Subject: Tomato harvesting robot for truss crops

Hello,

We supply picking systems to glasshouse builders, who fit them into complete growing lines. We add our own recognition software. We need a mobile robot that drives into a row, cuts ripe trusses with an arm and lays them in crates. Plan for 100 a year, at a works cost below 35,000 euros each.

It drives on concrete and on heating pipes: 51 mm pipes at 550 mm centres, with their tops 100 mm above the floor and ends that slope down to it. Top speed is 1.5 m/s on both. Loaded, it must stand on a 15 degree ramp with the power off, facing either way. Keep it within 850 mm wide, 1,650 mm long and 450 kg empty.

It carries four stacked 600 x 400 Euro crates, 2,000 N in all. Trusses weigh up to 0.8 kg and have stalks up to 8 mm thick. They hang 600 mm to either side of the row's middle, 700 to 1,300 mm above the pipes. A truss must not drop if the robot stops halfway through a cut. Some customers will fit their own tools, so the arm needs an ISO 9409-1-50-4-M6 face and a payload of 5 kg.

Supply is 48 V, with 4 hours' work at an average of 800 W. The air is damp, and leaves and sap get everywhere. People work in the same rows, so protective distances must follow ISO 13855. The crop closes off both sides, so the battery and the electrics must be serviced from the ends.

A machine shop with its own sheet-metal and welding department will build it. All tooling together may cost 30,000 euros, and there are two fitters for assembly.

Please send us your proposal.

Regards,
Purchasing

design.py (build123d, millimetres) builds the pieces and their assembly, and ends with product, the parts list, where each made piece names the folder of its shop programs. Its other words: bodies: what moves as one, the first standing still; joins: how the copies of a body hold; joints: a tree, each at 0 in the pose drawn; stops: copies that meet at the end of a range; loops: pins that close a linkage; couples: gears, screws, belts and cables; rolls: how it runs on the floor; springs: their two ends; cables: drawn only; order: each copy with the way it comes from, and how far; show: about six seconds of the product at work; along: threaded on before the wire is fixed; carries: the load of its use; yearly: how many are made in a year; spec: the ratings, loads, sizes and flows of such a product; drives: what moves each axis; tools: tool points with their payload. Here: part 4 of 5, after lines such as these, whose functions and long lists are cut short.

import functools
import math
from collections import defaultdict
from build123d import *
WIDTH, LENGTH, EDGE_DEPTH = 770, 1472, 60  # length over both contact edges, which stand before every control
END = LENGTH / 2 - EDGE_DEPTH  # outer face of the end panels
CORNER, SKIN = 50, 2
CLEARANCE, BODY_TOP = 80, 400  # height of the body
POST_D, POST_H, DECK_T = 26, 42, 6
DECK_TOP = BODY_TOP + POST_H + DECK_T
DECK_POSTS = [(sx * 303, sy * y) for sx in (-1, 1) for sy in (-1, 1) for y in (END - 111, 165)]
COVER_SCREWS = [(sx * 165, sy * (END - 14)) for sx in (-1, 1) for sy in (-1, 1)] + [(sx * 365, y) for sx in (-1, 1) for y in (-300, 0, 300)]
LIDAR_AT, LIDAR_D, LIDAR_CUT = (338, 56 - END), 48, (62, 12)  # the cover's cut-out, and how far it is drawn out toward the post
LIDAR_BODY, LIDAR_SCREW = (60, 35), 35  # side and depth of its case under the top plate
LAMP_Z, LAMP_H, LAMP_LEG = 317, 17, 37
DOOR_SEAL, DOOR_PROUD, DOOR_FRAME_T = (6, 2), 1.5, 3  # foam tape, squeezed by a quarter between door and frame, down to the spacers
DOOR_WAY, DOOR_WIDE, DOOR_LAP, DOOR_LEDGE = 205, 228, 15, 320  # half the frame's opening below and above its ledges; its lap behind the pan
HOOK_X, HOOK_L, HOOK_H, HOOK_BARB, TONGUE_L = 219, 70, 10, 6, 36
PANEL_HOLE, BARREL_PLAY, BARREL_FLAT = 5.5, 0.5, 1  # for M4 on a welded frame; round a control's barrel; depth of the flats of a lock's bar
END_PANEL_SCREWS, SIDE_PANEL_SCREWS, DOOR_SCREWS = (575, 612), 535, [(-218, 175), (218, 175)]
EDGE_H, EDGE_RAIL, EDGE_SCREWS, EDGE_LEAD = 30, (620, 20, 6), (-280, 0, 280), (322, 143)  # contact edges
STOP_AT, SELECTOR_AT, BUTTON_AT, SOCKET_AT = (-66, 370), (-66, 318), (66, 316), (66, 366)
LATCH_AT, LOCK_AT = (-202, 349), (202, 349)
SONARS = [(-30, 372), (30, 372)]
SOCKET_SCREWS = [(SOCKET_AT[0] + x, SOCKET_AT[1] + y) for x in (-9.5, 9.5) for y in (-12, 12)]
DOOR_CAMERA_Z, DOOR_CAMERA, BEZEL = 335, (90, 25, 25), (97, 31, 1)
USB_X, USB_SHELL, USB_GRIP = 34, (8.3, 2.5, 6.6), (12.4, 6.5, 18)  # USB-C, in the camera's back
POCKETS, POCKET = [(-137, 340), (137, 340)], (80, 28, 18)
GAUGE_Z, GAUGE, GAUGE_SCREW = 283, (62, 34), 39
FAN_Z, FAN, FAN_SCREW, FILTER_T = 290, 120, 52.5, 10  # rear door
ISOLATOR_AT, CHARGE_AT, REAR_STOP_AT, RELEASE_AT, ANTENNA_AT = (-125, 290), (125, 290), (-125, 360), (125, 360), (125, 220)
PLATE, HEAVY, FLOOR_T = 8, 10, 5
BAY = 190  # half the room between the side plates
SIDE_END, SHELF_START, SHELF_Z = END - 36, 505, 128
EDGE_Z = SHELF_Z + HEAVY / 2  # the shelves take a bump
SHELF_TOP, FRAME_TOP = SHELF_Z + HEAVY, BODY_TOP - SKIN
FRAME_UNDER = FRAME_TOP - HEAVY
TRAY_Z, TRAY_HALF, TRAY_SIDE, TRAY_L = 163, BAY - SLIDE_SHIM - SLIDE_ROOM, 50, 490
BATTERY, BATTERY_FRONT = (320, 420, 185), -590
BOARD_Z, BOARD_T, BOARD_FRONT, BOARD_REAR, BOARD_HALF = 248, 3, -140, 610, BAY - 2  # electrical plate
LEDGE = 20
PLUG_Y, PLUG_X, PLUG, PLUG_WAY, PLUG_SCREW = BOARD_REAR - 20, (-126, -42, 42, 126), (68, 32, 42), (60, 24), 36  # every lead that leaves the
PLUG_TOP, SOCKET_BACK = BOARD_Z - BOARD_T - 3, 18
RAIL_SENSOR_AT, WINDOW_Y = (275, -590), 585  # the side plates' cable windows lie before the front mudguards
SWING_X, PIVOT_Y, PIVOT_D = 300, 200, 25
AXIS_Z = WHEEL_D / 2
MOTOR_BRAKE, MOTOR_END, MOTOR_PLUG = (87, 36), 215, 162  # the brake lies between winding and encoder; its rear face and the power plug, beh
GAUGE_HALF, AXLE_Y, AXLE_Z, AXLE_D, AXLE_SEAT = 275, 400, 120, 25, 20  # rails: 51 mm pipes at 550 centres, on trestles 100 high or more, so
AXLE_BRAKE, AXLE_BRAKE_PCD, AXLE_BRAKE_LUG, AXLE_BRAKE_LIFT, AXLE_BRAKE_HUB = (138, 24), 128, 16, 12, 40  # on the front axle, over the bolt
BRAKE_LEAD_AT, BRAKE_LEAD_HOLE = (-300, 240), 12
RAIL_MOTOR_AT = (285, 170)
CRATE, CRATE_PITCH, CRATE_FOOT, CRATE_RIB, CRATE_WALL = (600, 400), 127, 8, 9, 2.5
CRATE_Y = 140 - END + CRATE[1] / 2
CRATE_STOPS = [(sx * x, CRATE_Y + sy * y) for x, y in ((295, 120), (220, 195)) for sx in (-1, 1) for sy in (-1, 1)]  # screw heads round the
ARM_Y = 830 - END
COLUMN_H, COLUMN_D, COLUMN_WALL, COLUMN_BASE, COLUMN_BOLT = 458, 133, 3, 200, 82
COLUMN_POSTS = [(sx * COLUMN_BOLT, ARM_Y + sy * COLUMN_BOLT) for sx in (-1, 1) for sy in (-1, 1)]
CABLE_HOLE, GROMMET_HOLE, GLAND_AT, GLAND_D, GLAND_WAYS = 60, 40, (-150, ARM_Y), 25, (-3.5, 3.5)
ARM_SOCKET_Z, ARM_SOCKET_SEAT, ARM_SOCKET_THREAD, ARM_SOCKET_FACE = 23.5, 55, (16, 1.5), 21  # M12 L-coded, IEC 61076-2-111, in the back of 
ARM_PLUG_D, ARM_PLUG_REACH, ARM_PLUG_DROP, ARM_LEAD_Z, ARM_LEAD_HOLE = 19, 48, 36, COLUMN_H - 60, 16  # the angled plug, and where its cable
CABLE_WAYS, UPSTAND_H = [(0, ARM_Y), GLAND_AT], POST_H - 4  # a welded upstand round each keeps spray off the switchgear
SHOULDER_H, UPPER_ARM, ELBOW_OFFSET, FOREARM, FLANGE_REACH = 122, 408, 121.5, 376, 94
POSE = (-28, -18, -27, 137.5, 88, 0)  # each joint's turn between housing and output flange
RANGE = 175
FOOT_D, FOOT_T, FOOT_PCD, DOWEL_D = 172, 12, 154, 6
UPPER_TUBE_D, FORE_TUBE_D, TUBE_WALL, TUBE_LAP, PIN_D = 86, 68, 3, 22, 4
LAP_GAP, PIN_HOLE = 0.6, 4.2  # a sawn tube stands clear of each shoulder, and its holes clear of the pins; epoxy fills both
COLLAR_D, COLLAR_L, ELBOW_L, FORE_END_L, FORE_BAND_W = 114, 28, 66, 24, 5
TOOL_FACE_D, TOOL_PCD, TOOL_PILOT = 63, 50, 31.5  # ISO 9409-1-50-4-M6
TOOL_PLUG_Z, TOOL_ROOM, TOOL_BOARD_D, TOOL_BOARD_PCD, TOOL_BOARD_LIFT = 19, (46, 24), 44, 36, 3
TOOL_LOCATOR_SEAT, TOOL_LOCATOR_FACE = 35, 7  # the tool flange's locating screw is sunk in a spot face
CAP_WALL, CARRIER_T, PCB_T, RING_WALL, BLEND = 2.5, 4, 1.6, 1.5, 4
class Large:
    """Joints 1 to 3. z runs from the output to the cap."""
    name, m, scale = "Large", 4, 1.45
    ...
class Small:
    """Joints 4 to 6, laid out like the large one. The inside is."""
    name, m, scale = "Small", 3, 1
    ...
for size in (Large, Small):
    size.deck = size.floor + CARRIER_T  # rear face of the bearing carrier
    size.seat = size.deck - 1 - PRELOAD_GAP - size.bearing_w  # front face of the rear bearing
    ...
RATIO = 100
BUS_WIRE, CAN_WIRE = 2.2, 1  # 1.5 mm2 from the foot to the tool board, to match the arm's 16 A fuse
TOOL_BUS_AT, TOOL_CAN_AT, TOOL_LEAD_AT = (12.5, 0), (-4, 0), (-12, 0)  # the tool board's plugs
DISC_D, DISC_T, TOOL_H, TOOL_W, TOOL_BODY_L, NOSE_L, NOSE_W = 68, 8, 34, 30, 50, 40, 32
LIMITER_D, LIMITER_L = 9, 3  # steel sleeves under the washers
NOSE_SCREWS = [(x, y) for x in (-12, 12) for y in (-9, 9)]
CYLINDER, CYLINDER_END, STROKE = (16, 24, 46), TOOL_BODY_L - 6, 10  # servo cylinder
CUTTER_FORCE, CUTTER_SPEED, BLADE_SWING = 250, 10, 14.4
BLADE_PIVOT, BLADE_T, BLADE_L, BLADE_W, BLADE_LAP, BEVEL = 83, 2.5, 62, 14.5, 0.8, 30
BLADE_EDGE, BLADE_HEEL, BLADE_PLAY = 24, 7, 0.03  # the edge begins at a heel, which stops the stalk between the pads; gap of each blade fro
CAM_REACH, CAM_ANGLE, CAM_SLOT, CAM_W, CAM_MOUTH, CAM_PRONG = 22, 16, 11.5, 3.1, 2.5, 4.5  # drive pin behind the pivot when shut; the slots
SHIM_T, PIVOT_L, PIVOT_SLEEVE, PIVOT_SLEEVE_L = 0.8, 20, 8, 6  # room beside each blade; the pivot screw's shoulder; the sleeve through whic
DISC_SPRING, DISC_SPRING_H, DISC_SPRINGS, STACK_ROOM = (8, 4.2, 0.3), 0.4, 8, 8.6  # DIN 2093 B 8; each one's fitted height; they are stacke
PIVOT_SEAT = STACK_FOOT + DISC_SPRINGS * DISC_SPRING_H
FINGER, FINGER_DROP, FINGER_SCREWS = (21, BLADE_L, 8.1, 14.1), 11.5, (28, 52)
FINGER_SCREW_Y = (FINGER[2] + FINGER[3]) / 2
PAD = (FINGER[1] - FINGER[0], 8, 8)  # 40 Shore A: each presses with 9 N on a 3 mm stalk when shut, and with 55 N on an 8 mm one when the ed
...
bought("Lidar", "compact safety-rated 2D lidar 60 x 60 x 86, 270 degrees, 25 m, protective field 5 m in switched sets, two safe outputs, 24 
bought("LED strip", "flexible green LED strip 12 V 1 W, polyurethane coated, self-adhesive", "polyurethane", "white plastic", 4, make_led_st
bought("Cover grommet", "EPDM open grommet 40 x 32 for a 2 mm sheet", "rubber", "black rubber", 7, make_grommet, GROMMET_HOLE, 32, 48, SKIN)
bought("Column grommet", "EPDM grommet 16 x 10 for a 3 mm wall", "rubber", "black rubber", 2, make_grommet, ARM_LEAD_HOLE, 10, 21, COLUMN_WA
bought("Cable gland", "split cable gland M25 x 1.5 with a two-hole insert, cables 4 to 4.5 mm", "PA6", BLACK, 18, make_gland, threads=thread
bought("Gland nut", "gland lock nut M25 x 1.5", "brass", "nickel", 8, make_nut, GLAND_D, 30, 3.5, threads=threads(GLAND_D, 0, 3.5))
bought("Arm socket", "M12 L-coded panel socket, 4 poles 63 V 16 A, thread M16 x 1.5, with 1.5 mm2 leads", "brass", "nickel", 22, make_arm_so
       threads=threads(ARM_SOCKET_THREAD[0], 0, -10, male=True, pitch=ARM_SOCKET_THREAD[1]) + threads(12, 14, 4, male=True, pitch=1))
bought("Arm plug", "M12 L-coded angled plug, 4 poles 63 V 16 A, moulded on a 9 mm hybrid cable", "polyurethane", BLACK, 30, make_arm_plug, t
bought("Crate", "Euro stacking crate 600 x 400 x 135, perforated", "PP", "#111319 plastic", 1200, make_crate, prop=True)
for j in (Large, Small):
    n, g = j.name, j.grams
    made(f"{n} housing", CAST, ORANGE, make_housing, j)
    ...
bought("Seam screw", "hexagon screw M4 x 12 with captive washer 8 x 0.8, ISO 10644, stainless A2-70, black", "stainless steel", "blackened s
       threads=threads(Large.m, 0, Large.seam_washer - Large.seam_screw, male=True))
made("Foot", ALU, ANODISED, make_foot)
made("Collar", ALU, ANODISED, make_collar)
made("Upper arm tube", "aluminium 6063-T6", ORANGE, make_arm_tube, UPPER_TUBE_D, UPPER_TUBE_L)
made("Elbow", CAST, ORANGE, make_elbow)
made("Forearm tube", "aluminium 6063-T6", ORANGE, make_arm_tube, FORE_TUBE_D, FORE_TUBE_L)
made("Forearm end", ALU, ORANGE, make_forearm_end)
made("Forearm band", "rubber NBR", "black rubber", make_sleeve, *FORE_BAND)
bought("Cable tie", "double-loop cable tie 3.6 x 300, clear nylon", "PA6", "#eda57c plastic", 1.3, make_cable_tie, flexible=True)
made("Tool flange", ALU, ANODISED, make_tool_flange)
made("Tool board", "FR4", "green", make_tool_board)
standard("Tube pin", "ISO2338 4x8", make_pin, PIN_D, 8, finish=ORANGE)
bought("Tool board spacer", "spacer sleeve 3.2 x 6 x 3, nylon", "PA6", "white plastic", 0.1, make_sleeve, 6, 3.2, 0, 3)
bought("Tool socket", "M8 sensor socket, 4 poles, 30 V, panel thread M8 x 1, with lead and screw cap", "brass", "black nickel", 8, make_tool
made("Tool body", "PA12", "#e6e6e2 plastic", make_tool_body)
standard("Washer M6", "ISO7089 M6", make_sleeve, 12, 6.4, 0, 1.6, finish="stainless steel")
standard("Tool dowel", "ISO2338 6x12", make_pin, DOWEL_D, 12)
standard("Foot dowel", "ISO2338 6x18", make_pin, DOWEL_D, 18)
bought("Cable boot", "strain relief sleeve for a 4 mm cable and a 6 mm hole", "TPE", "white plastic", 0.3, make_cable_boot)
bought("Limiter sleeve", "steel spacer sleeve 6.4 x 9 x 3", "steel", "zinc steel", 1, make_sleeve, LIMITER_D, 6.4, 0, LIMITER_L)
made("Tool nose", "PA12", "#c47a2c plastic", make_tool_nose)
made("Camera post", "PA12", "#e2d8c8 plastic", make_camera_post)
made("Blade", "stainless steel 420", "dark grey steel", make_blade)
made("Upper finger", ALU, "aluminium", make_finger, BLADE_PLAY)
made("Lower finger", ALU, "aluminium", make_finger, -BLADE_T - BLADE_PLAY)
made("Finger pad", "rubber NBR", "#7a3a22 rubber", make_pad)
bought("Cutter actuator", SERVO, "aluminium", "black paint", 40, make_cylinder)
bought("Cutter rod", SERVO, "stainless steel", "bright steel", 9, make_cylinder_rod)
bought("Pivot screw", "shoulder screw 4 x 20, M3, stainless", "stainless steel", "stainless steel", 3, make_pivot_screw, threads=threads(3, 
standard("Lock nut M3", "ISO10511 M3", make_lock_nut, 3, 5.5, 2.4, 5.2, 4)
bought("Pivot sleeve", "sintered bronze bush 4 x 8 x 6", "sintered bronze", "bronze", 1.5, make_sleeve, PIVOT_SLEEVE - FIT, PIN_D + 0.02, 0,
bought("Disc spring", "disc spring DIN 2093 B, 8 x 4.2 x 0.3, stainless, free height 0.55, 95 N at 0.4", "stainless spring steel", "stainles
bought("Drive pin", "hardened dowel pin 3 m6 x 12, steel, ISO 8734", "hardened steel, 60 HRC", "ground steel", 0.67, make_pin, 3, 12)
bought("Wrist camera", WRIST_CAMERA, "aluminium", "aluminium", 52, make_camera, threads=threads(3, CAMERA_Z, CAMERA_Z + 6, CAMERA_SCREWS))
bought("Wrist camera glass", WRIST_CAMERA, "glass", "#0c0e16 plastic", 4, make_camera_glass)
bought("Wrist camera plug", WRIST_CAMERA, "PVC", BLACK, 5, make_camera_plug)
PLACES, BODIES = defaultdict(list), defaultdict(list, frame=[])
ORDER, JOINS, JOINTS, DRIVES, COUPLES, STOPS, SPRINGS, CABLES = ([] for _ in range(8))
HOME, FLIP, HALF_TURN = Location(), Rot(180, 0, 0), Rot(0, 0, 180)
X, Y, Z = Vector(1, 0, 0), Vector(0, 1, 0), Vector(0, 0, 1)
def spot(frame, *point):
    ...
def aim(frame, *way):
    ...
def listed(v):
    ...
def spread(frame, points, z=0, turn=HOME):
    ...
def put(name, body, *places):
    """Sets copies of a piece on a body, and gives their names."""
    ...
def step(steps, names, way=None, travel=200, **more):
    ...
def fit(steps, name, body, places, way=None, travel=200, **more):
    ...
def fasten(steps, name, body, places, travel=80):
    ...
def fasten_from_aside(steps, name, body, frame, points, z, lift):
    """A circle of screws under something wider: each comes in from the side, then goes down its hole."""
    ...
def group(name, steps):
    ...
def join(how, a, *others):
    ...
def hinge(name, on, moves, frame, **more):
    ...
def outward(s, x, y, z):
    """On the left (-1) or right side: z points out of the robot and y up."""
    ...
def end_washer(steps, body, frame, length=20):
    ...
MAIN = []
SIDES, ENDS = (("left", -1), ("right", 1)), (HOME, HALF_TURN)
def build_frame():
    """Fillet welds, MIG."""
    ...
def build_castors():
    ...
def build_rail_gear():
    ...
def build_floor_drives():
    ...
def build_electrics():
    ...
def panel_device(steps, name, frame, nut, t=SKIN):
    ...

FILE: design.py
def build_covers():
    for end, name in zip(ENDS, ("Front door", "Rear door")):
        skin, steps, locks = end * FRONT.location, [], []
        face, out = skin * Pos(0, 0, DOOR_PROUD), aim(skin)
        door = fit(steps, name, "frame", [face])
        join("weld", door, *fit(steps, "Door hook", "frame", spread(face, [(s * HOOK_X, DOOR_LEDGE) for s in (-1, 1)], -SKIN, Rot(0, 90, 0)), -out))
        join("glue", door, fit(steps, "Door seal", "frame", [face * Pos(0, 0, -SKIN)], -out), *fit(steps, "Door spacer", "frame", spread(face, DOOR_SCREWS, -SKIN), -out))
        for at in SONARS:
            panel_device(steps, "Sonar", face * Pos(*at), "Panel nut M16")
        for at, turn in ((LATCH_AT, HALF_TURN), (LOCK_AT, HOME)):
            keyed = end is HOME and at is LOCK_AT
            panel_device(steps, "Door lock" if keyed else "Door latch", face * Pos(*at), "Panel nut M16" if keyed else "Panel nut M22")
            fit(locks, "Lock tongue", "frame", [face * Pos(*at) * turn], -out, 60)  # a quarter turn frees the door; drawn shut and fixed
            fasten(locks, screw("Button screw", 6, 12), "frame", [face * Pos(*at, -22) * FLIP])
        if end is HOME:
            for device, at, nut in (("Stop button", STOP_AT, "Contact block"), ("Start button", BUTTON_AT, "Panel nut M22")):
                panel_device(steps, device, face * Pos(*at), nut)
            switch = face * Pos(*SELECTOR_AT)
            step(steps, put("Selector", "frame", switch) + put("Selector key", "frame", switch * SELECTOR_TURN), out)
            fit(steps, "Contact block", "frame", [switch * Pos(0, 0, -SKIN)], -out, 60)
            data = fasten(steps, "Data socket", "frame", [face * Pos(*SOCKET_AT)])
            fasten(steps, screw("Button screw", 3, 6), "frame", spread(face, SOCKET_SCREWS, 2.5))
            join("press", data, fasten(steps, "Data socket cap", "frame", [face * Pos(*SOCKET_AT)]))
            join("glue", door, *fit(steps, "Pocket handle", "frame", spread(face, POCKETS, -SKIN), -out))
            camera = face * Pos(0, DOOR_CAMERA_Z)
            join("glue", door, fit(steps, "Camera holder", "frame", [camera * Pos(0, 0, -SKIN)], -out))
            eye = fit(steps, "Door camera", "frame", [camera], out)
            fasten(steps, screw("Button screw", 3, 8), "frame", spread(camera, ring_of(45, 2), -DOOR_CAMERA[2] - 3, FLIP))
            join("press", eye, fit(steps, "USB plug", "frame", [camera * Pos(USB_X, 0, -DOOR_CAMERA[2])], -out, 60))
            fit(steps, "Battery gauge", "frame", [face * Pos(0, GAUGE_Z)], -out)
            fasten(steps, screw("Button screw", 3, 8), "frame", spread(face * Pos(0, GAUGE_Z), ring_of(2 * GAUGE_SCREW, 2)))
        else:
            for device, at, nut in (("Isolator", ISOLATOR_AT, "Panel nut M22"), ("Charge socket", CHARGE_AT, "Panel nut M22"), ("Stop button", REAR_STOP_AT, "Contact block"),
                                    ("Release button", RELEASE_AT, "Panel nut M22"), ("Antenna", ANTENNA_AT, "Panel nut M16")):
                panel_device(steps, device, face * Pos(*at), nut)
            fit(steps, "Fan", "frame", [face * Pos(0, FAN_Z, -SKIN)], -out)  # it blows filtered air in, which leaves by the drive motors' openings in the floor
            fasten(steps, "Fan filter", "frame", [face * Pos(0, FAN_Z)])
            fasten(steps, screw("Button screw", 4, 20), "frame", spread(face * Pos(0, FAN_Z), FAN_SCREWS, FILTER_T))
            behind = face * Pos(0, FAN_Z, -SKIN - 25) * FLIP
            fasten(steps, "Fan guard", "frame", [behind])
            fasten(steps, screw("Button screw", 4, 8), "frame", spread(behind, FAN_SCREWS, 1.6))
        leaf, steps = group(name.lower(), steps), []
        panel = fit(steps, "End panel", "frame", [end])
        join("weld", panel, fit(steps, "Door frame", "frame", [skin * Pos(0, 0, -SKIN - DOOR_FRAME_T)], -out))
        for s, turn in ((1, HOME), (-1, Rot(0, 0, -90))):
            corner = end * Pos(s * (WIDTH / 2 - CORNER), CORNER - END, LAMP_Z) * turn
            lens = fit(steps, "Lamp lens", "frame", [corner], aim(corner, -1, 1, 0))
            join("glue", lens, panel, fit(steps, "LED strip", "frame", [corner], aim(corner, -1, 1, 0)))
        step(steps, leaf, path=[listed(out * (HOOK_L - 2 * HOOK_BARB)), [0, 0, HOOK_BARB + 1], listed(out * 60)])
        fasten(steps, screw("Button screw", 4, 10), "frame", spread(face, DOOR_SCREWS))
        step(MAIN, group(name.lower().replace("door", "panel"), steps + locks), out, 300)
        rail = fit(MAIN, "Edge rail", "frame", [end], out)
        fasten(MAIN, screw("Button screw", 5, 16), "frame", spread(skin, [(x, EDGE_Z) for x in EDGE_SCREWS], EDGE_RAIL[2]))
        join("snap", rail, fit(MAIN, "Contact edge", "frame", [end], out))
    for _, s in SIDES:
        wall = outward(s, WIDTH / 2, 0, 0)
        fit(MAIN, "Side panel", "frame", [wall], X * s)
        fasten(MAIN, screw("Button screw", 4, 10), "frame", spread(wall, SIDE_SCREWS + [(t * y, z) for t in (-1, 1) for y in END_PANEL_SCREWS for z in PANEL_SCREW_Z]))
    steps = []
    join("weld", fit(steps, "Top cover", "frame", [Pos(0, 0, FRAME_TOP)]), *fit(steps, "Upstand", "frame", spread(HOME, CABLE_WAYS, BODY_TOP), Z))
    fit(steps, "Cover grommet", "frame", spread(HOME, CABLE_WAYS, FRAME_TOP), -Z)
    step(MAIN, group("top cover", steps), Z)
    fasten(MAIN, screw("Button screw", 4, 10), "frame", spread(HOME, COVER_SCREWS, BODY_TOP))
    posts = fasten(MAIN, "Deck post", "frame", spread(HOME, DECK_POSTS + COLUMN_POSTS, FRAME_TOP))
    for post, ring in zip(posts, fasten(MAIN, "Post ring", "frame", spread(HOME, DECK_POSTS + COLUMN_POSTS, FRAME_TOP))):
        join("press", post, ring)
    steps = []
    deck = fit(steps, "Deck", "frame", [Pos(0, 0, DECK_TOP - DECK_T)])
    panel_device(steps, "Cable gland", Pos(*GLAND_AT, DECK_TOP), "Gland nut", DECK_T)
    fasten(steps, screw("Cap screw", 6, 6), "frame", spread(HOME, CRATE_STOPS, DECK_TOP))
    step(MAIN, group("deck", steps), Z)
    fit(MAIN, "Deck washer", "frame", spread(HOME, DECK_POSTS, DECK_TOP), Z)
    fasten(MAIN, screw("Button screw", 8, 65), "frame", spread(HOME, DECK_POSTS, DECK_TOP + 2))  # 15 N m
    steps, base = [], Pos(0, ARM_Y, DECK_TOP)
    ends = [fit(steps, "Column base", "frame", [base])]
    tube = fit(steps, "Column tube", "frame", [base * Pos(0, 0, HEAVY)], Z)
    ends.append(fit(steps, "Column top", "frame", [base * Pos(0, 0, COLUMN_H - HEAVY)], Z))
    join("weld", tube, *ends)
    join("press", ends[1], *fasten(steps, "Foot dowel", "frame", spread(base, FOOT_DOWELS, COLUMN_H - HEAVY)))
    fasten(steps, "Column grommet", "frame", [base * Pos(0, 0, HEAVY) * ARM_LEAD.location * Pos(0, 0, -COLUMN_WALL - 0.25)])
    step(MAIN, group("column", steps), Z)
    for seat in spread(HOME, COLUMN_POSTS, DECK_TOP + HEAVY):  # 22 N m gives each bolt 14 kN; 3.6 keeps its post seated at the arm's peak torque
        end_washer(MAIN, "frame", seat, 75)
    return deck


# The arm's frames: HOUSING[k] lies at the crossing of joint k's tee, OUTPUT[k] there too but turned with its output flange.
SIZES = (Large, Large, Large, Small, Small, Small)
FOOT_AT = Pos(0, ARM_Y, DECK_TOP + COLUMN_H)
SIDE_L, SIDE_S = side_face(Large).location, side_face(Small).location
HOUSING, OUTPUT = [None] * 6, [None] * 6
OUTPUT[0] = FOOT_AT * Pos(0, 0, SHOULDER_H)
HOUSING[0] = OUTPUT[0] * Rot(0, 0, POSE[0])
OUTPUT[1] = HOUSING[0] * SIDE_L * Pos(0, 0, Large.out)
HOUSING[1] = OUTPUT[1] * Rot(0, 0, POSE[1])
HOUSING[2] = HOUSING[1] * Pos(UPPER_ARM, 0, 0) * HALF_TURN
OUTPUT[2] = HOUSING[2] * Rot(0, 0, POSE[2])
HOUSING[3] = OUTPUT[2] * Pos(FOREARM, 0, -ELBOW_OFFSET) * Rot(0, 180, 0)
for k in (3, 4, 5):
    OUTPUT[k] = HOUSING[k] * Rot(0, 0, POSE[k])
    if k < 5:
        HOUSING[k + 1] = OUTPUT[k] * Pos(0, 0, -Small.out) * SIDE_S.inverse()
FLANGE = [o * Pos(0, 0, -j.out) for o, j in zip(OUTPUT, SIZES)]  # face of each output flange
ELBOW_AT, TOOL_FLANGE_AT = FLANGE[2] * FLIP, FLANGE[5] * FLIP
TOOL = TOOL_FLANGE_AT * Pos(0, 0, TOOL_FLANGE_L) * HALF_TURN
TIE_AT = HOUSING[3] * SIDE_S * Pos(0, 0, TIE_Z) * Rot(0, 0, -90)
LINKS = ("frame", "shoulder", "upper arm", "forearm", "wrist 1", "wrist 2", "tool")
HOUSED = [LINKS[k + (k < 2)] for k in range(6)]  # joints 1 and 2 turn their own housings
FLANGED = [LINKS[k + (k >= 2)] for k in range(6)]
ANGLES = (POSE[0], POSE[1], POSE[2] + 180, *POSE[3:])  # from the upright zero pose


def seam_bolts(steps, j, body, face):
    """They go in a turn short of tight, and are drawn where they end."""
    fasten(steps, "Seam screw" if j.seam_washer else screw("Hex screw", j.m, j.seam_screw), body, spread(face, seam_screws(j), j.lip), 30)


def locator(steps, j, body, face, d=None):
    """Its head seats on the socket's outside, of diameter d, and its tip enters the pilot."""
    seat = (d or j.branch_d) / 2
    fasten(steps, screw("Cap screw", 3, 2 * round((seat - j.pilot / 2 + 2) / 2)), body, [locator_plane(Plane(face), seat).location], 30)


def twist_on(steps, names, j, body, face, flange_moves, d=None):
    """Enters the screw heads in the keyholes and twists them home; an open spanner then tightens them from the side, M4 to 2.8 N m and M3 to 1.2."""
    way = 1 if flange_moves else -1
    step(steps, names, aim(face) * way, 60, turn={"at": listed(face.position), "axis": listed(aim(face)), "angle": way * j.twist})
    locator(steps, j, body, face, d)


def build_joint(k):
    j, h, o, housed, flanged, name = SIZES[k], HOUSING[k], OUTPUT[k], HOUSED[k], FLANGED[k], f"J{k + 1}"
    n, rotor, back, steps, gear, output, board = j.name, f"{name} rotor", aim(h), [], [], [], []
    reducer = put(f"{n} reducer case", housed, h) + put(f"{n} reducer output", flanged, o) + put(f"{n} wave generator", rotor, h)
    step(gear, reducer)
    shaft = fit(gear, f"{n} rotor shaft", rotor, [h], back)
    fasten(gear, screw("Cap screw", j.input_m, j.input_screw), rotor, spread(h, ring_of(j.input_pcd, 4, 45), j.input_seat))
    magnets = fit(gear, f"{n} rotor", rotor, [h], back)
    rings = put(f"{n} bearing inner ring", rotor, h * Pos(0, 0, j.seat)) + put(f"{n} bearing outer ring", housed, h * Pos(0, 0, j.seat))
    step(gear, rings, back)
    flange = fit(output, f"{n} output flange", flanged, [o])
    tube = fit(output, f"{n} wire tube", flanged, [o], back)
    join("press", flange, tube)
    join("press", tube, fit(output, f"{n} bus grommet", flanged, [o], -back))
    pcb = fit(board, f"{n} driver board", housed, [h * Pos(0, 0, j.board)])
    join("solder", pcb, fit(board, f"{n} encoder reader", housed, [h], -back))
    join("glue", pcb, fit(board, f"{n} tube guide", housed, [h], -back))

    housing = fit(steps, f"{n} housing", housed, [h])
    stator = fit(steps, f"{n} stator", housed, [h], -back)
    step(steps, group(f"{name} gear", gear), -back)
    fasten(steps, screw("Cap screw", j.m, j.gear_screw), housed, spread(h, gear_screws(j), j.gear_seat - j.gear_t, FLIP))
    fit(steps, f"{n} bearing spring", housed, [h * Pos(0, 0, j.seat + j.bearing_w)], back)  # the outer ring slides in the carrier against it
    fit(steps, f"{n} carrier", housed, [h], back)
    hub = step(steps, put(f"{n} brake hub", rotor, h) + put(f"{n} brake disc", rotor, h) + put(f"{n} brake", housed, h), back)
    fasten(steps, screw("Cap screw", j.brake_m, j.brake_screw), housed, spread(h, brake_screws(j), j.deck + j.brake_l))
    fasten(steps, f"{n} cap post", housed, spread(h, cap_posts(j), j.deck))
    motor_ring = fit(steps, f"{n} motor encoder ring", rotor, [h], back)
    step(steps, group(f"{name} output", output), -back)
    fasten(steps, screw("Cap screw", j.m, j.flange_screw), flanged, spread(o, output_screws(j), j.flange_seat, FLIP))
    output_ring = fit(steps, f"{n} output encoder ring", flanged, [o], back)
    race = step(steps, put(f"{n} tube bearing inner ring", flanged, o * Pos(0, 0, j.tube_seat)) + put(f"{n} tube bearing outer ring", housed, h * Pos(0, 0, j.tube_seat)), back)
    fasten(steps, f"{n} board spacer", housed, spread(h, board_spacers(j), j.deck))
    step(steps, group(f"{name} board", board), back)
    fasten(steps, screw("Cap screw", 3, 6), housed, spread(h, board_spacers(j), j.board + PCB_T))
    join("glue", housing, fit(steps, f"{n} cap gasket", housed, [h * rim_plane(j).location], back))  # self-adhesive
    if k not in (1, 2):
        seam_bolts(steps, j, housed, h * side_face(j).location)
    join("glue", housing, stator)  # epoxy
    join("glue", shaft, magnets)
    join("glue", shaft, motor_ring, hub)  # the flat drives them; a releasable retaining compound holds them in place
    join("glue", tube, output_ring, race)  # the same compound
    join("press", shaft, rings[0])

    hinge(name, LINKS[k], LINKS[k + 1], h * Pos(0, 0, j.gear_face + 6), range=[-RANGE - ANGLES[k], RANGE - ANGLES[k]])
    hinge(rotor, housed, rotor, h)
    COUPLES.append({"follows": rotor, "drive": name, "ratio": RATIO if k < 2 else -RATIO, "between": [reducer[2], reducer[1]], "unit": True})
    DRIVES.append({"joint": name, "by": [stator, magnets], "rated": j.rated, "peak": j.peak, "speed": j.speed, "brake": True})
    return group(name, steps)


def close_seam(steps, k):
    j = SIZES[k]
    ring = fit(steps, f"{j.name} sliding ring", FLANGED[k], [OUTPUT[k]], in_place="opened")
    join("press", ring, fit(steps, f"{j.name} seam band", FLANGED[k], [OUTPUT[k]], in_place="opened"))


def close_cap(steps, k):
    """Once both neighbours are on, the bus is threaded through and plugged in, and the cap goes on."""
    j, h = SIZES[k], HOUSING[k]
    fit(steps, f"{j.name} cap", HOUSED[k], [h], aim(h), 45)
    fasten(steps, screw("Cap screw", 3, 8), HOUSED[k], spread(h, cap_posts(j), j.deck + j.post_l + 3), 30)


def bond_tube(steps, body, tube, end, frame, d):
    """An epoxy lap, cured in a fixture that sets the link's length and twist; two pins pass the tube and are pressed into the end."""
    join("glue", tube, end)
    for s in (-1, 1):
        join("press", end, fasten(steps, "Tube pin", body, [frame * Plane((0, s * (d / 2 - 8.1), TUBE_LAP / 2), (1, 0, 0), (0, s, 0)).location], 20))


def build_arm():
    joints, arm = [build_joint(k) for k in range(6)], []
    upper, faces = [], [HOUSING[1] * SIDE_L, HOUSING[2] * SIDE_L]
    tube = fit(upper, "Upper arm tube", "upper arm", [faces[0] * Pos(0, 0, COLLAR_L + LAP_GAP)])
    for face in faces:
        bond_tube(upper, "upper arm", tube, fit(upper, "Collar", "upper arm", [face], -aim(face)), face * Pos(0, 0, COLLAR_L), UPPER_TUBE_D)
    fore, neck, cuff = [], ELBOW_AT * ELBOW_END.location * Pos(0, 0, ELBOW_L), HOUSING[3] * SIDE_S
    fore_tube = fit(fore, "Forearm tube", "forearm", [neck * Pos(0, 0, LAP_GAP)])
    bond_tube(fore, "forearm", fore_tube, fit(fore, "Elbow", "forearm", [ELBOW_AT], -aim(neck)), neck, FORE_TUBE_D)
    fore_end = fit(fore, "Forearm end", "forearm", [cuff], -aim(cuff))
    bond_tube(fore, "forearm", fore_tube, fore_end, cuff * Pos(0, 0, FORE_END_L), FORE_TUBE_D)
    join("press", fore_tube, fit(fore, "Forearm band", "forearm", [neck], in_place="opened"))
    join("press", fore_tube, fit(fore, "Cable tie", "forearm", [TIE_AT], in_place="opened"))  # pulled tight on its ratchet
    seam_bolts(fore, Large, "forearm", FLANGE[2])
    unit, floor = [], TOOL_FLANGE_AT * Pos(0, 0, TOOL_ROOM[1]) * FLIP
    join("press", fit(unit, "Tool flange", "tool", [TOOL_FLANGE_AT]), fasten(unit, "Tool dowel", "tool", [TOOL * Pos(TOOL_PCD / 2, 0, -TOOL_DOWEL_DEPTH)]))
    fasten(unit, "Tool socket", "tool", [TOOL_FLANGE_AT * TOOL_PLUG.location * Pos(0, 0, -0.5)])
    fasten(unit, "Tool board spacer", "tool", spread(floor, TOOL_BOARD_SCREWS))
    fasten(unit, "Tool board", "tool", [floor * Pos(0, 0, TOOL_BOARD_LIFT)])
    fasten(unit, screw("Cap screw", 3, 8), "tool", spread(floor, TOOL_BOARD_SCREWS, TOOL_BOARD_LIFT + PCB_T))
    seam_bolts(unit, Small, "tool", FLANGE[5])

    fit(arm, "Foot", "frame", [FOOT_AT])
    fasten(arm, "Arm socket", "frame", [FOOT_AT * ARM_INLET.location])  # its leads are drawn up the first joint's wire tube as that goes on
    seam_bolts(arm, Large, "frame", FLANGE[0])
    for k in (0, 1):
        twist_on(arm, joints[k], Large, FLANGED[k], FLANGE[k], True)
        close_seam(arm, k)
    close_cap(arm, 0)
    for names, face, way in ((group("upper arm", upper), faces[0], 1), (joints[2], faces[1], -1)):
        step(arm, names, aim(face) * way, 60)
        fasten_from_aside(arm, screw("Cap screw", 4, 16), "upper arm", face, seam_screws(Large), COLLAR_SEAT, 40)
        locator(arm, Large, "upper arm", face)
    close_cap(arm, 1)
    twist_on(arm, group("forearm", fore), Large, "forearm", FLANGE[2], False)
    close_seam(arm, 2)
    twist_on(arm, joints[3], Small, "forearm", cuff, False)
    join("press", fore_end, fit(arm, "Forearm band", "forearm", [cuff * Pos(0, 0, Small.lip)], in_place="opened"))
    close_cap(arm, 2)
    for k, names, d in ((3, joints[4], None), (4, joints[5], None), (5, group("tool flange", unit), 2 * TOOL_LOCATOR_SEAT)):
        twist_on(arm, names, Small, FLANGED[k], FLANGE[k], False, d)
        close_seam(arm, k)
        close_cap(arm, k)
    step(MAIN, group("arm", arm), Z)
    fasten_from_aside(MAIN, screw("Cap screw", 8, 22), "frame", FOOT_AT, FOOT_SCREWS, FOOT_T, 30)
    fasten(MAIN, "Arm plug", "frame", [FOOT_AT * ARM_INLET.location])


BLADES = TOOL * BLADE_PLANE.location


def build_cutter():
    forward, up, slant, drive, pivot, steps = aim(TOOL), aim(BLADES), math.radians(CAM_ANGLE), [], [], []
    slots = {s: aim(BLADES, math.cos(slant), s * math.sin(slant), 0) for s in (-1, 1)}
    actuator = put("Cutter actuator", "tool", TOOL) + put("Cutter rod", "cutter rod", TOOL)
    step(drive, actuator)
    join("press", actuator[1], fasten(drive, "Drive pin", "cutter rod", [BLADES * Pos(-CAM_REACH, 0, -6)]))  # with food-grade grease
    case = fit(steps, "Tool body", "tool", [TOOL])
    join("glue", case, *fit(steps, "Limiter sleeve", "tool", spread(TOOL, TOOL_SCREWS), -forward, 30))
    step(steps, group("cutter drive", drive), forward)
    join("glue", case, fasten(steps, "Cable boot", "tool", [TOOL * CABLE_OUT.location]))
    fit(steps, "Tool nose", "tool", [TOOL], forward)
    fasten(steps, screw("Tapping screw", 2.9, 13), "tool", spread(TOOL, NOSE_SCREWS, TOOL_BODY_L + 5))
    for name, body, s, turn, face in (("Lower finger", "lower blade", -1, FLIP, -BLADE_PLAY), ("Upper finger", "upper blade", 1, HOME, BLADE_T + BLADE_PLAY)):
        line, jaw = BLADES * Pos(0, s * FINGER_SCREW_Y), []
        finger = fit(jaw, name, body, [line])
        inner = Plane(((FINGER[0] + FINGER[1]) / 2, s * (FINGER[2] - FINGER[3]) / 2, 0.5 + PAD[1] / 2 - FINGER_DROP), (1, 0, 0), (0, -s, 0))
        join("glue", finger, fasten(jaw, "Finger pad", body, [line * inner.location]))
        fit(jaw, "Blade", body, [BLADES * turn * Pos(0, 0, BLADE_PLAY)], up)
        fasten(jaw, screw("Button screw", 3, 8), body, spread(line, [(x, 0) for x in FINGER_SCREWS], face))
        step(steps, group(body.replace("blade", "jaw"), jaw), path=[listed(slots[s] * 2 * CAM_MOUTH), listed(forward * 90)])  # with the pivot screw out, each jaw draws off the pin
        hinge(body, "tool", body, BLADES * turn, range=[0, BLADE_SWING])
    fit(pivot, "Pivot screw", "tool", [BLADES * Pos(0, 0, PIVOT_SEAT)])
    for k in range(DISC_SPRINGS):  # they keep the edges together; the screw's shoulder sets their squeeze
        fit(pivot, "Disc spring", "tool", [BLADES * Pos(0, 0, PIVOT_SEAT - (k + 0.5) * DISC_SPRING_H) * (FLIP if k % 2 else HOME)], -up, 40)
    fit(pivot, "Pivot sleeve", "tool", [BLADES * Pos(0, 0, BLADE_PLAY + BLADE_T)], -up, 40)
    fasten(steps, "Lock nut M3", "tool", [BLADES * Pos(0, 0, PIVOT_SEAT - PIVOT_L) * FLIP])
    step(steps, group("pivot", pivot), up, 60)
    fit(steps, "Camera post", "tool", [TOOL], up)
    fasten(steps, screw("Tapping screw", 2.9, 16), "tool", spread(TOOL * TOOL_TOP.location, [(z, 0) for z in CAMERA_FOOT_SCREWS], CAMERA_FOOT_T))
    step(steps, [put(name, "tool", TOOL)[0] for name in ("Wrist camera", "Wrist camera glass", "Wrist camera plug")], forward)
    join("glue", "Wrist camera-1", "Wrist camera glass-1")
    fasten(steps, screw("Cap screw", 3, 12), "tool", spread(TOOL, CAMERA_SCREWS, CAMERA_Z - CAMERA_POST_T, FLIP))
    step(MAIN, group("cutter", steps), forward)
    fasten_from_aside(MAIN, "Washer M6", "tool", TOOL, TOOL_SCREWS, LIMITER_L, 10)
    fasten_from_aside(MAIN, screw("Button screw", 6, 12), "tool", TOOL, TOOL_SCREWS, LIMITER_L + 1.6, 16)
    JOINTS.append({"name": "cutter", "type": "slide", "on": "tool", "moves": "cutter rod", "at": listed(spot(TOOL, 0, 0, CYLINDER_END)), "axis": listed(forward), "range": [0, STROKE]})
    DRIVES.append({"joint": "cutter", "by": actuator, "rated": CUTTER_FORCE, "peak": CUTTER_FORCE, "speed": CUTTER_SPEED})  # its screw locks itself, so a truss stays gripped after a stop
    return [{"type": "slot", "between": [body, "cutter rod"], "at": listed(spot(BLADES, -CAM_REACH, 0, 0)), "axis": listed(up), "along": listed(slots[s])}
            for body, s in (("upper blade", 1), ("lower blade", -1))]


build_frame()
build_castors()
build_rail_gear()
build_floor_drives()
build_electrics()
below = build_covers()
build_arm()
LOOPS = build_cutter()
for k in range(4):
    crate = fit(MAIN, "Crate", "frame", [Pos(0, CRATE_Y, DECK_TOP + k * CRATE_PITCH)], path=[[0, 0, 15], [0, -500, 0]])
    join("rests", crate, below)
    below = crate

# ================================================================ wiring
LOOM_Z, CEILING_Z, UNDER_Z, PLATE_LOOM_Z = 374, 381, 227, 368  # the frame's leads over the battery, over the electrical plate and under it; the plate's own leads
DOOR_RISE, GAP_X, DROP_Y, REAR_LANE = END - 71, BAY - 9, BOARD_FRONT - 15, END - 26  # the frame's leads drop behind the battery, or between the plate and the rear door
BLACK_LEAD, GREY_LEAD, RED_LEAD, SAFE_LEAD, DATA_LEAD = "black rubber", "grey plastic", "red plastic", "yellow plastic", "blue plastic"
FRONT_PLUG, DRIVE_PLUG, REAR_PLUG, POWER_PLUG = range(4)
TAKEN = defaultdict(float)


def on(body, frame, *points):
    return [(body, spot(frame, *p)) for p in points]


def fixed(*points):
    return on("frame", HOME, *points)


def rounded_run(d, stops):
    """Straight between the stops, with a bend of over three diameters at each."""
    points = [p for _, p in stops]
    ways = [(b - a).normalized() for a, b in zip(points, points[1:])]
    run = [(stops[0][0], points[0], ways[0])]
    for (body, p), before, after, u, v in zip(stops[1:], points, points[2:], ways, ways[1:]):
        half = math.radians(u.get_angle(v)) / 2
        cut = min(3.4 * d * math.tan(half), (p - before).length * (0.98 if before is points[0] else 0.49), (after - p).length * (0.98 if after is points[-1] else 0.49))
        if cut < 0.3:
            run.append((body, p, (u + v).normalized()))
        else:
            middle = [(body, p + (v - u).normalized() * cut * math.tan(half / 2), (u + v).normalized())] if half > 0.5 else []
            run += [(body, p - u * cut, u), *middle, (body, p + v * cut, v)]
    return run + [(stops[-1][0], points[-1], ways[-1])]

def cable(d, finish, run):
    CABLES.append({"d": d, "finish": finish, "through": [[body, [round(c, 2) for c in p], [round(c, 4) for c in way]] for body, p, way in run]})


def lay(d, finish, stops):
    cable(d, finish, rounded_run(d, stops))


def loom(d, finish, a, b, z=PLATE_LOOM_Z):
    """On the electrical plate: up from one unit, across, and down to another."""
    lay(d, finish, a + fixed(*[(run[-1][1].X, run[-1][1].Y, z) for run in (a, b)]) + b[::-1])


def take(row, width):
    """The middle of the next free place in a row of leads or terminals."""
    TAKEN[row] += width
    return TAKEN[row] - width / 2


def port(name, x=0, y=0, k=0):
    """A plug in the top of a unit on the electrical plate."""
    _, _, h, places = UNITS[name]
    SOCKETS[name].add((x, y))
    return fixed((places[k][0] + x, places[k][1] + y, BOARD_Z + h + SOCKET_H))


def free_port(name="Motion controller"):
    """The next socket of its three columns."""
    row, column = divmod(len(SOCKETS[name]), 3)
    return port(name, 18 * (column - 1), 18 * row - 66)


def terminal(name, side, x=0, k=0):
    """A terminal on the front (-1) or rear shoulder of a unit on the DIN rail."""
    _, length, h, xs = SWITCHGEAR[name]
    return fixed((xs[k] + x, DIN_Y + side * (length / 2 - 5), BOARD_Z + 0.7 * h))


def safe_terminal(side):
    return terminal("Safety relay", side, take(("relay", side), 5) - 30)


def arm_port(x):
    """A plug in the back of the arm controller."""
    _, length, _, ((cx, cy),) = UNITS["Arm controller"]
    SOCKETS["Arm controller"].add((x, length / 2))
    return fixed(*[(cx + x, cy + length / 2 + SOCKET_H + out, BOARD_Z + BACK_SOCKET_Z) for out in (0, 32)])


def plug_entry(k, d, side, z=UNDER_Z):
    """Where the next lead enters the front (-1) or the back of a plug."""
    return PLUG_X[k] - PLUG[0] / 2 + 3 + take((k, side, z), d + 0.4), PLUG_Y + side * PLUG[1] / 2, z


def onward(k, d, finish, unit):
    """The same lead goes on from that plug's socket to a unit on the plate."""
    row, x = divmod(take(k, d + 1), PLUG_WAY[0] - 10)
    loom(d, finish, fixed((PLUG_X[k] - PLUG_WAY[0] / 2 + 5 + x, PLUG_Y + 6 - 12 * row, BOARD_Z + SOCKET_BACK)), unit)


def under_plate(k, d, finish, run, unit, z=None):
    """Ends a lead along the loom bars under the plate; with z, it comes from that height down behind the battery."""
    x, y, low = plug_entry(k, d, -1)
    last = run[-1][1]
    way_in = [(x, DROP_Y, z), (x, DROP_Y, low)] if z else [(x, last.Y + 12 * d * (last.Z > low - 30), low)]
    onward(k, d, finish, unit)
    return run + fixed(*way_in, (x, y, low))


def from_front(d, finish, run, unit, k=FRONT_PLUG):
    """Up under the top plate, and along the loom bars over the battery."""
    last = run[-1][1]
    lay(d, finish, under_plate(k, d, finish, run + fixed(*[(last.X, last.Y, LOOM_Z)] * (LOOM_Z - last.Z > 7 * d)), unit, LOOM_Z))


def from_rear(d, finish, run, unit, k=REAR_PLUG, z=UNDER_Z - 18):
    """Down to the plugs' height, round the end of a side plate if need be, along the door and into the back of a plug."""
    (x, y, _), last = plug_entry(k, d, 1, z), run[-1][1]
    corner = [(math.copysign(BAY + 40, last.X), REAR_LANE, z)] if abs(last.X) > BAY + 40 and last.Y < SIDE_END else []
    way_in = [(last.X, y, z)] if abs(last.X - PLUG_X[k]) < PLUG[0] / 2 - d else [(x, REAR_LANE, z), (x, y, z)]
    lay(d, finish, run + fixed((last.X, last.Y, z), *corner, *way_in))
    onward(k, d, finish, unit)


def behind_door(end, at, depth):
    """Out of the back of a control."""
    return on("frame", end, (at[0], depth - END - DOOR_PROUD, at[1]), (at[0], -DOOR_RISE if end is HOME else depth + 12 - END, at[1]))


def beside(at, depth, x=0, z=0):
    """Out of the side or the bottom of a control in the rear door."""
    start = spot(HALF_TURN, at[0], depth - END - DOOR_PROUD, at[1]) + Vector(x, 0, z)
    return fixed(start, *([start + X * math.copysign(16, x)] if x else []))


def wire_power():
    plus, minus = (fixed((x, BATTERY_FRONT - 11, TRAY_Z + SKIN + 80)) for x in (140, 120))
    lane, stud = BAY - LEDGE - 5, beside(ISOLATOR_AT, 38, 11)[0][1]
    lay(8, RED_LEAD, plus + fixed((140, BATTERY_FRONT - 11, LOOM_Z), (lane, DROP_Y, LOOM_Z), (lane, DROP_Y, UNDER_Z), (lane, stud.Y, UNDER_Z), (lane, stud.Y, stud.Z), stud))
    from_rear(9, BLACK_LEAD, beside(CHARGE_AT, 24, z=BARREL_FLAT - 11), terminal("Charge relay", -1), FRONT_PLUG, UNDER_Z)
    from_rear(8, RED_LEAD, beside(ISOLATOR_AT, 38, z=BARREL_FLAT - 11), terminal("Fuse holder", 1), POWER_PLUG, UNDER_Z)
    from_front(8, BLACK_LEAD, minus, terminal("Terminal block", -1, 15), POWER_PLUG)
    from_front(3, "violet plastic", fixed((130, BATTERY_FRONT - 18, TRAY_Z + SKIN + 80)), free_port(), POWER_PLUG)
    loom(6, RED_LEAD, terminal("Fuse holder", -1), terminal("Contactor", -1, 10), 345)
    loom(6, RED_LEAD, terminal("Contactor", 1, -10), terminal("Contactor", 1, 10, 1), 345)
    loom(6, RED_LEAD, terminal("Contactor", -1, 10, 1), terminal("Terminal block", -1, -15))
    for side in (-1, 1):  # across the second contactor
        loom(3, RED_LEAD, terminal("Contactor", side, 3, 1), terminal("Precharge relay", side, -3), 330)
    loom(5, RED_LEAD, terminal("Charge relay", -1, -6), terminal("Charge fuse", -1), 355)
    loom(5, RED_LEAD, terminal("Charge fuse", 1), terminal("Fuse holder", 1, -9), 330)
    loom(5, BLACK_LEAD, terminal("Charge relay", -1, 6), terminal("Terminal block", -1, 10))
    loom(7, BLACK_LEAD, terminal("Terminal block", -1), arm_port(110), 350)
    loom(7, BLACK_LEAD, terminal("Terminal block", -1, 20), port("Brake chopper", 0, 70), 350)
    loom(3, RED_LEAD, terminal("Fuse holder", -1, -8), terminal("Control fuse", -1), 330)
    for k, (feed, back) in enumerate(((terminal("Converter 24 V", -1, -8), terminal("Converter 24 V", -1, 8)), (port("Converter 12 V", -10, -40), port("Converter 12 V", 10, -40)))):
        loom(3, RED_LEAD, terminal("Control fuse", 1, 4 - 8 * k), feed)
        loom(3, BLACK_LEAD, terminal("Terminal block", -1, 5 - 10 * k), back)
    logic = [port("Wheel driver", -22, 8, k) for k in range(3)] + [arm_port(92), port("Computer", -75, 55), free_port()]
    for k, load in enumerate(logic):
        loom(4, GREY_LEAD, terminal("Converter 24 V", 1, 6 * k - 15), load)
    loom(4, GREY_LEAD, terminal("Converter 24 V", -1), safe_terminal(1))
    for x, load in ((-10, port("Router", 22, -45)), (10, free_port())):
        loom(4, GREY_LEAD, port("Converter 12 V", x, 40), load)


def wire_drives():
    for k in (1, 0, 2):  # the rail motor's driver stands between those of the floor wheels
        loom(6, BLACK_LEAD, terminal("Terminal block", -1, -22 + 6 * k), port("Wheel driver", -22, -30, k))
        loom(4, "violet plastic", port("Wheel driver", 22, -45, k), *((port("Wheel driver", -8, -45, k + 1), 325) if k < 2 else (free_port(),)))
        for y in (-10, 8):  # speed; safe torque off and brake release
            loom(3, SAFE_LEAD, port("Wheel driver", 22, y, k), safe_terminal(-1))
        for d, finish, plug, half, high, x in ((7, "orange plastic", MOTOR_PLUG, 11, 38, 8), (5, "green plastic", 227, 9, 33, -8)):
            if k == 1:
                motor = fixed(*[(BAY - plug, RAIL_MOTOR_AT[0] + back, RAIL_MOTOR_AT[1] + high) for back in (half, 40)])
            else:  # a loop toward the pivot, for the swing's travel
                side, s = SIDES[k // 2]
                motor = on(f"{side} swing", HOME, *[(s * (SWING_X - plug), y, AXIS_Z + high) for y in (half, 120)])
            lay(d, finish, under_plate(DRIVE_PLUG, d, finish, motor, port("Wheel driver", x, 45, k)))
    (y, z), x, top = BRAKE_LEAD_AT, BAY + PLATE + AXLE_BRAKE_LIFT + 8, AXLE_BRAKE[0] / 2 * math.sqrt(0.5)
    brake = fixed((x, top - AXLE_Y, AXLE_Z + top), (x, y, z - 30), (x, y, z), (BAY - 12, y, z), (BAY - 12, DROP_Y, z), (BAY - 60, DROP_Y, UNDER_Z))
    lay(4, GREY_LEAD, under_plate(POWER_PLUG, 4, GREY_LEAD, brake, port("Wheel driver", -26, 45, 1)))


def wire_controls():
    for k in (0, 1):  # coil and mirror contact
        loom(3, SAFE_LEAD, safe_terminal(1), terminal("Contactor", 1, 16 - 32 * k, k), 355)
    loom(3, SAFE_LEAD, safe_terminal(1), terminal("Precharge relay", 1, 4), 350)
    loom(4, SAFE_LEAD, safe_terminal(1), terminal("Cutter terminal", 1))
    loom(5, SAFE_LEAD, safe_terminal(-1), arm_port(74))
    loom(3, GREY_LEAD, free_port(), terminal("Cutter terminal", -1, 3), 330)
    loom(3, GREY_LEAD, free_port(), safe_terminal(-1), 350)
    for x, other in ((-22, port("Computer", 82, -55)), (-8, free_port()), (8, arm_port(56))):
        loom(5, DATA_LEAD, port("Router", x), other, 350)
    from_front(5, DATA_LEAD, behind_door(HOME, SOCKET_AT, 24), port("Router", 8, -45))
    from_front(4, BLACK_LEAD, behind_door(HOME, (USB_X, DOOR_CAMERA_Z), DOOR_CAMERA[2] + USB_GRIP[2]), port("Computer", 60, -55))
    from_front(3, GREY_LEAD, behind_door(HOME, (0, GAUGE_Z), 18), port("Converter 12 V", 0, -20))
    from_front(4, SAFE_LEAD, behind_door(HOME, STOP_AT, 54), safe_terminal(-1))
    from_front(3, GREY_LEAD, behind_door(HOME, BUTTON_AT, 34), safe_terminal(-1))
    from_front(3, GREY_LEAD, behind_door(HOME, (SELECTOR_AT[0] - 8, SELECTOR_AT[1]), 54), free_port())
    from_rear(3, SAFE_LEAD, beside(CHARGE_AT, 24, 11), safe_terminal(1))
    from_rear(3, SAFE_LEAD, beside(RELEASE_AT, 28, 11), safe_terminal(1))
    from_rear(4, SAFE_LEAD, beside(REAR_STOP_AT, 40, -15), safe_terminal(1))
    from_rear(4, GREY_LEAD, beside((-30, FAN_Z), 14, FAN / 2 - 30), terminal("Converter 24 V", -1, 15))
    lay(3, BLACK_LEAD, behind_door(HALF_TURN, ANTENNA_AT, 15) + fixed((-ANTENNA_AT[0], PLUG_Y + PLUG[1] / 2, ANTENNA_AT[1])))
    onward(FRONT_PLUG, 3, BLACK_LEAD, port("Router", 0, 45))
    for e, end in enumerate(ENDS):
        def corner_lead(d, finish, unit, s, z, *points):
            """In front it passes the side plate's window."""
            if end is HOME:
                from_front(d, finish, fixed(*[(*p[:2], z) if len(p) < 3 else p for p in points], (s * (BAY + 50), -WINDOW_Y, z), (s * GAP_X, -WINDOW_Y, z)), unit)
            else:
                from_rear(d, finish, on("frame", end, *[p for p in points if len(p) > 2]), unit, z=UNDER_Z - 24)

        for at in SONARS:
            if end is HOME:
                from_front(3, BLACK_LEAD, behind_door(end, at, 28), free_port())
            else:
                from_rear(3, BLACK_LEAD, behind_door(end, at, 28), free_port())
        for s in (-1, 1):
            plug = free_port()
            for finish, z in ((RED_LEAD, LAMP_Z + 2), (BLACK_LEAD, LAMP_Z - 2)):
                x = s * (WIDTH / 2 - SKIN - 5)
                corner_lead(1.5, finish, plug, s, z, (x, CORNER + LAMP_LEG - END, z), (x, 15 - WINDOW_Y + z - LAMP_Z, z))
        for shift, finish, unit in ((8, BLACK_LEAD, port("Router", 22 - 44 * e, 45)), (-8, SAFE_LEAD, safe_terminal(2 * e - 1))):  # data; 24 V, field set and safe outputs
            x, y = LIDAR_AT[0] + shift, LIDAR_AT[1]
            corner_lead(4, finish, unit, 1, 300 + shift / 2, (x, y, FRAME_UNDER - LIDAR_BODY[1]), (x, y))
        corner_lead(3, BLACK_LEAD, free_port(), 1, 285, (*RAIL_SENSOR_AT, SHELF_Z + 28), RAIL_SENSOR_AT)
        x, z = EDGE_LEAD
        corner_lead(3, SAFE_LEAD, safe_terminal(2 * e - 1), 1, 270, (x, -END, z), (x, -REAR_LANE, z), (x, -REAR_LANE))


def bus_at_board(k, colour):
    """One wire of the bus in joint k: from the side face to its terminal, and from its other terminal into the hollow shaft."""
    j, top, s = SIZES[k], SIZES[k].board + PCB_T, 1 - 2 * (colour % 2)
    rise, entry, arch, half = j.slot_x + 2.5, top + 3.5, top + 13, j.terminal_pitch / 2
    if colour < 2:
        side = [(j.side, -s * half, 0), (rise, -s * half, 0), (rise, -s * half, entry), (j.plugs["side"][0] + 4, -s * half, entry)]
        tube = [(-s * half, j.plugs["tube"][1] - 4, entry), (-s * half, 0, entry), (-s * half, 0, top - 20)]
    else:
        (sx, sy), (tx, ty) = j.plugs["can_side"], j.plugs["can_tube"]
        side = [(j.side, 0, 1.5 * s), (rise + 1.5 * s, 0, 1.5 * s), (rise + 1.5 * s, 0, arch), (sx + 0.6 * s, sy, arch), (sx + 0.6 * s, sy, top + 8)]
        tube = [(tx + 0.6 * s, ty, top + 8), (tx + 0.6 * s, ty, arch), (0, -s * half, arch), (0, -s * half, top - 20)]
    across = (0, -s * half) if colour < 2 else (-1.5 * s, 0)
    return on(HOUSED[k], HOUSING[k], *side), on(HOUSED[k], HOUSING[k], *tube) + on(FLANGED[k], OUTPUT[k], (*across, 12 - j.out)), across


def wire_arm():
    inlet, wall = ARM_SOCKET_SEAT + ARM_PLUG_REACH, ARM_LEAD_Z - COLUMN_H
    outside = on("frame", FOOT_AT, (0, inlet, ARM_SOCKET_Z - ARM_PLUG_DROP), (0, inlet, wall), (0, 0, wall)) + fixed((0, ARM_Y, CEILING_Z))
    lay(9, BLACK_LEAD, under_plate(DRIVE_PLUG, 9, BLACK_LEAD, outside, arm_port(0), CEILING_Z))
    for colour, finish in enumerate((RED_LEAD, BLACK_LEAD, "blue plastic", "white plastic")):
        thick = BUS_WIRE if colour < 2 else CAN_WIRE
        side, tube, across = zip(*[bus_at_board(k, colour) for k in range(6)])
        x, y = across[0]
        lay(thick, finish, on("frame", FOOT_AT, (x, ARM_SOCKET_SEAT - 10, ARM_SOCKET_Z - y), (x, y, ARM_SOCKET_Z - y)) + tube[0][::-1])
        lay(thick, finish, side[0][::-1] + tube[1][::-1])
        lay(thick, finish, side[1][::-1] + side[2])
        x, y = across[2]
        lay(thick, finish, tube[2] + on("forearm", OUTPUT[2], (x, y, -ELBOW_OFFSET + x)) + side[3])
        for k in (3, 4):
            lay(thick, finish, tube[k] + side[k + 1])
        (x, y), board = across[5], PCB_T + TOOL_BOARD_LIFT - TOOL_ROOM[1] - Small.out
        end = [(x, y, board + 3.5), (TOOL_BUS_AT[0] - 4, y, board + 3.5)] if colour < 2 else [(x, y, Small.tube_start - 2.5), (TOOL_CAN_AT[0], 0.4 * x, board + 7)]
        lay(thick, finish, tube[5] + on("tool", OUTPUT[5], *end))
    plug_z = TOOL_ROOM[1] - TOOL_BOARD_LIFT - PCB_T - 5
    for y in (-1.5, -0.5, 0.5, 1.5):
        lay(0.8, BLACK_LEAD, on("tool", TOOL_FLANGE_AT, (TOOL_LEAD_AT[0], y, plug_z), (TOOL_LEAD_AT[0], y, plug_z - 4), (-19, y, plug_z - 4), (-19, y, TOOL_PLUG_Z - 2), (12 - Small.d / 2, y, TOOL_PLUG_Z - 2)))
    for k, j in enumerate(SIZES):
        top, down, (mx, _), (bx, by) = j.board + PCB_T, -j.slot_x - 2.5, j.plugs["motor"], j.plugs["brake"]
        arch, coil = top + j.motor_plug_h + 3.5 * j.motor_wire, -(j.shoulder_d + j.brake_d) / 4
        for n, finish in zip((-1, 0, 1), ("yellow plastic", "green plastic", "blue plastic")):
            y, pin = n * (j.motor_wire + 0.1), n * j.motor_pitch
            lay(j.motor_wire, finish, on(HOUSED[k], HOUSING[k], (mx, pin, top + j.motor_plug_h), (mx, pin, arch), (min(down, mx - 6.5 * j.motor_wire), y, arch), (down, y, j.board - 4), (coil, y, j.deck + 2), (coil, y, j.stack[1] + j.winding)))
        for n, finish in ((-1, RED_LEAD), (1, BLACK_LEAD)):
            x, y = down + 0.6 * n, j.slot_w / 2 - 0.7
            lay(1, finish, on(HOUSED[k], HOUSING[k], (bx + n, by, top + 8), (bx + n, by, top + 12), (x, y, top + 12), (x, y, j.board - 2), (2 - j.brake_d / 2, y + 0.6 * n, j.deck + j.brake_l + 3), (2 - j.brake_d / 2, y + 0.6 * n, j.deck + j.brake_l)))


def hang(d, finish, start, way, slack, x, unit):
    """Hangs from the tool to the deck's gland, with slack for the arm's whole reach, and goes on to a unit."""
    points = [start, *[Vector(p) for _, p in slack], Vector(GLAND_AT[0] + x, GLAND_AT[1], DECK_TOP + 45)]
    free = [(body, p, ((p - before).normalized() + (after - p).normalized()).normalized()) for (body, _), before, p, after in zip(slack, points, points[1:], points[2:])]
    inside = under_plate(DRIVE_PLUG, d, finish, fixed(points[-1], (points[-1].X, points[-1].Y, CEILING_Z)), unit, CEILING_Z)
    cable(d, finish, [("tool", start, way), *free, *rounded_run(d, inside)])


def wire_tool():
    """Both cables hang in one loop for the wrist, pass the tie on the forearm, and hang in a second loop for the arm."""
    axis = Pos(0, ARM_Y)
    wrist_loop = on("wrist 1", axis, (92, -239, 1024), (137, -209, 1005), (95, -176, 1034), (54, -158, 1072), (48, -114, 1110)) + on("forearm", axis, (40, -78, 1165))
    arm_loop = on("forearm", axis, (-62, -38, 1155), (-125, -82, 1055), (-152, -84, 980)) + on("frame", axis, (-215, -134, 620), (-265, -54, 470), (-270, 106, 490), (-200, 71, 600))

    def slack(k):
        wrist, arm = ([(body, p + Vector(beside) * k) for body, p in loop] for loop, beside in ((wrist_loop, (5, 5, 1)), (arm_loop, (5, 4, 0))))
        return wrist + on("forearm", TIE_AT, *[(TIE_EYES[k], y, 0) for y in (-14, 0, 14)]) + arm

    camera = on("tool", axis, (26, -338, 1312), (41, -319, 1268)) + on("wrist 2", axis, (44, -299, 1190)) + on("wrist 1", axis, (44, -279, 1127), (58, -259, 1078))
    hang(4.5, BLACK_LEAD, spot(TOOL, CAMERA_UP, -CAMERA[1] / 2 - 17, CAMERA_Z + 8), aim(TOOL, -1, -1, 0), camera + slack(0), GLAND_WAYS[0], port("Computer", -45, -55))
    cutter = on("tool", axis, (14, -299, 1248), (40, -298, 1230)) + on("wrist 2", axis, (71, -259, 1174)) + on("wrist 1", axis, (78, -252, 1115), (72, -250, 1070))
    hang(4, "white plastic", spot(TOOL * CABLE_OUT.location, 0, 0, -2), aim(TOOL, 0, -1, 0), cutter + slack(1), GLAND_WAYS[1], terminal("Cutter terminal", -1, -3))


wire_power()
wire_drives()
wire_controls()
wire_arm()
wire_tool()


@functools.cache
def shape(name):
    return PIECES[name][0]()

def copies(name):
    return [shape(name).moved(place) for place in PLACES[name]]


# drive up, reach into the row, cut a truss, lay it in the crate: joint angles, cutter stroke, seconds
AT_REST, NEAR_TRUSS, AT_STALK, OVER_CRATE, IN_CRATE = (0,) * 6, (-67, 11, -35, -26, 12, 20), (-66, 28, -52, -27, -2, 20), (16, 17, -20, -6, -10, 0), (16, 39, -14, 23, -10, 0)
WORK = [(AT_REST, 0, 0.6), (NEAR_TRUSS, STROKE, 1.2), (AT_STALK, STROKE, 0.7), (AT_STALK, 0, 1), (NEAR_TRUSS, 0, 0.7), (OVER_CRATE, 0, 1.1), (IN_CRATE, 0, 0.5), (IN_CRATE, STROKE, 1), (AT_REST, 0, 1)]

if __name__ == "__main__":
    assembly = Compound(children=[
        *copies("Floor plate"),  # Floor plate
        *copies("Side plate"),  # Side plate
        *copies("Sill"),  # Sill
        *copies("Shelf"),  # Shelf
        *copies("Top plate"),  # Top plate
        *copies("Gusset"),  # Gusset
        *copies("Spring bracket"),  # Spring bracket
        *copies("Mudguard"),  # Mudguard
        *copies("Ledge"),  # Ledge
        *copies("Loom bar"),  # Loom bar
        *copies("Swing plate"),  # Swing plate
        *copies("Swing tab"),  # Swing tab
        *copies("Swing tube"),  # Swing tube
        *copies("Pivot bar"),  # Pivot bar
        *copies("Spring guide"),  # Spring guide
        *copies("Wheel spring"),  # Wheel spring
        *copies("End washer"),  # End washer
        *copies("Rail axle"),  # Rail axle
        *copies("Rail wheel"),  # Rail wheel
        *copies("Battery tray"),  # Battery tray
        *copies("Slide shim"),  # Slide shim
        *copies("Electrical plate"),  # Electrical plate
        *copies("Plate keeper"),  # Plate keeper
        *copies("End panel"),  # End panel
        *copies("Side panel"),  # Side panel
        *copies("Front door"),  # Front door
        *copies("Rear door"),  # Rear door
        *copies("Door frame"),  # Door frame
        *copies("Door hook"),  # Door hook
        *copies("Pocket handle"),  # Pocket handle
        *copies("Camera holder"),  # Camera holder
        *copies("Lamp lens"),  # Lamp lens
        *copies("Top cover"),  # Top cover
        *copies("Upstand"),  # Upstand
        *copies("Deck"),  # Deck
        *copies("Deck post"),  # Deck post
        *copies("Column base"),  # Column base
        *copies("Column tube"),  # Column tube
        *copies("Column top"),  # Column top
        *copies("Gearmotor"),  # Gearmotor
        *copies("Gearmotor shaft"),  # Gearmotor shaft
        *copies("Wheel centre"),  # Wheel centre
        *copies("Tyre"),  # Tyre
        *copies("Castor plate"),  # Castor plate
        *copies("Castor fork"),  # Castor fork
        *copies("Castor wheel"),  # Castor wheel
        *copies("Axle bearing housing"),  # Axle bearing housing
        *copies("Axle bearing inner ring"),  # Axle bearing inner ring
        *copies("Pivot bush"),  # Pivot bush
        *copies("Motor sprocket"),  # Motor sprocket
        *copies("Axle sprocket"),  # Axle sprocket
        *copies("Chain"),  # Chain
        *copies("Axle brake"),  # Axle brake
        *copies("Axle brake hub"),  # Axle brake hub
        *copies("Brake spacer"),  # Brake spacer
        *copies("Plate grommet"),  # Plate grommet
        *copies("Wheel key"),  # Wheel key
        *copies("Sprocket key"),  # Sprocket key
        *copies("Lock nut M14"),  # Lock nut M14
        *copies("Washer M14"),  # Washer M14
        *copies("Post ring"),  # Post ring
        *copies("Slide channel"),  # Slide channel
        *copies("Slide rail"),  # Slide rail
        *copies("Deck washer"),  # Deck washer
        *copies("Battery"),  # Battery
        *copies("Wheel driver"),  # Wheel driver
        *copies("Arm controller"),  # Arm controller
        *copies("Brake chopper"),  # Brake chopper
        *copies("Converter 12 V"),  # Converter 12 V
        *copies("Computer"),  # Computer
        *copies("Router"),  # Router
        *copies("Motion controller"),  # Motion controller
        *copies("Fuse holder"),  # Fuse holder
        *copies("Control fuse"),  # Control fuse
        *copies("Contactor"),  # Contactor
        *copies("Precharge relay"),  # Precharge relay
        *copies("Safety relay"),  # Safety relay
        *copies("Charge fuse"),  # Charge fuse
        *copies("Charge relay"),  # Charge relay
        *copies("Cutter terminal"),  # Cutter terminal
        *copies("Converter 24 V"),  # Converter 24 V
        *copies("Terminal block"),  # Terminal block
        *copies("Plate socket"),  # Plate socket
        *copies("Plate plug"),  # Plate plug
        *copies("DIN rail"),  # DIN rail
        *copies("Stop button"),  # Stop button
        *copies("Start button"),  # Start button
        *copies("Release button"),  # Release button
        *copies("Antenna"),  # Antenna
        *copies("Sonar"),  # Sonar
        *copies("Isolator"),  # Isolator
        *copies("Charge socket"),  # Charge socket
        *copies("Selector"),  # Selector
        *copies("Selector key"),  # Selector key
        *copies("Contact block"),  # Contact block
        *copies("Panel nut M22"),  # Panel nut M22
        *copies("Panel nut M16"),  # Panel nut M16
        *copies("Door latch"),  # Door latch
        *copies("Door lock"),  # Door lock
        *copies("Lock tongue"),  # Lock tongue
        *copies("Data socket"),  # Data socket
        *copies("Data socket cap"),  # Data socket cap
        *copies("Battery gauge"),  # Battery gauge
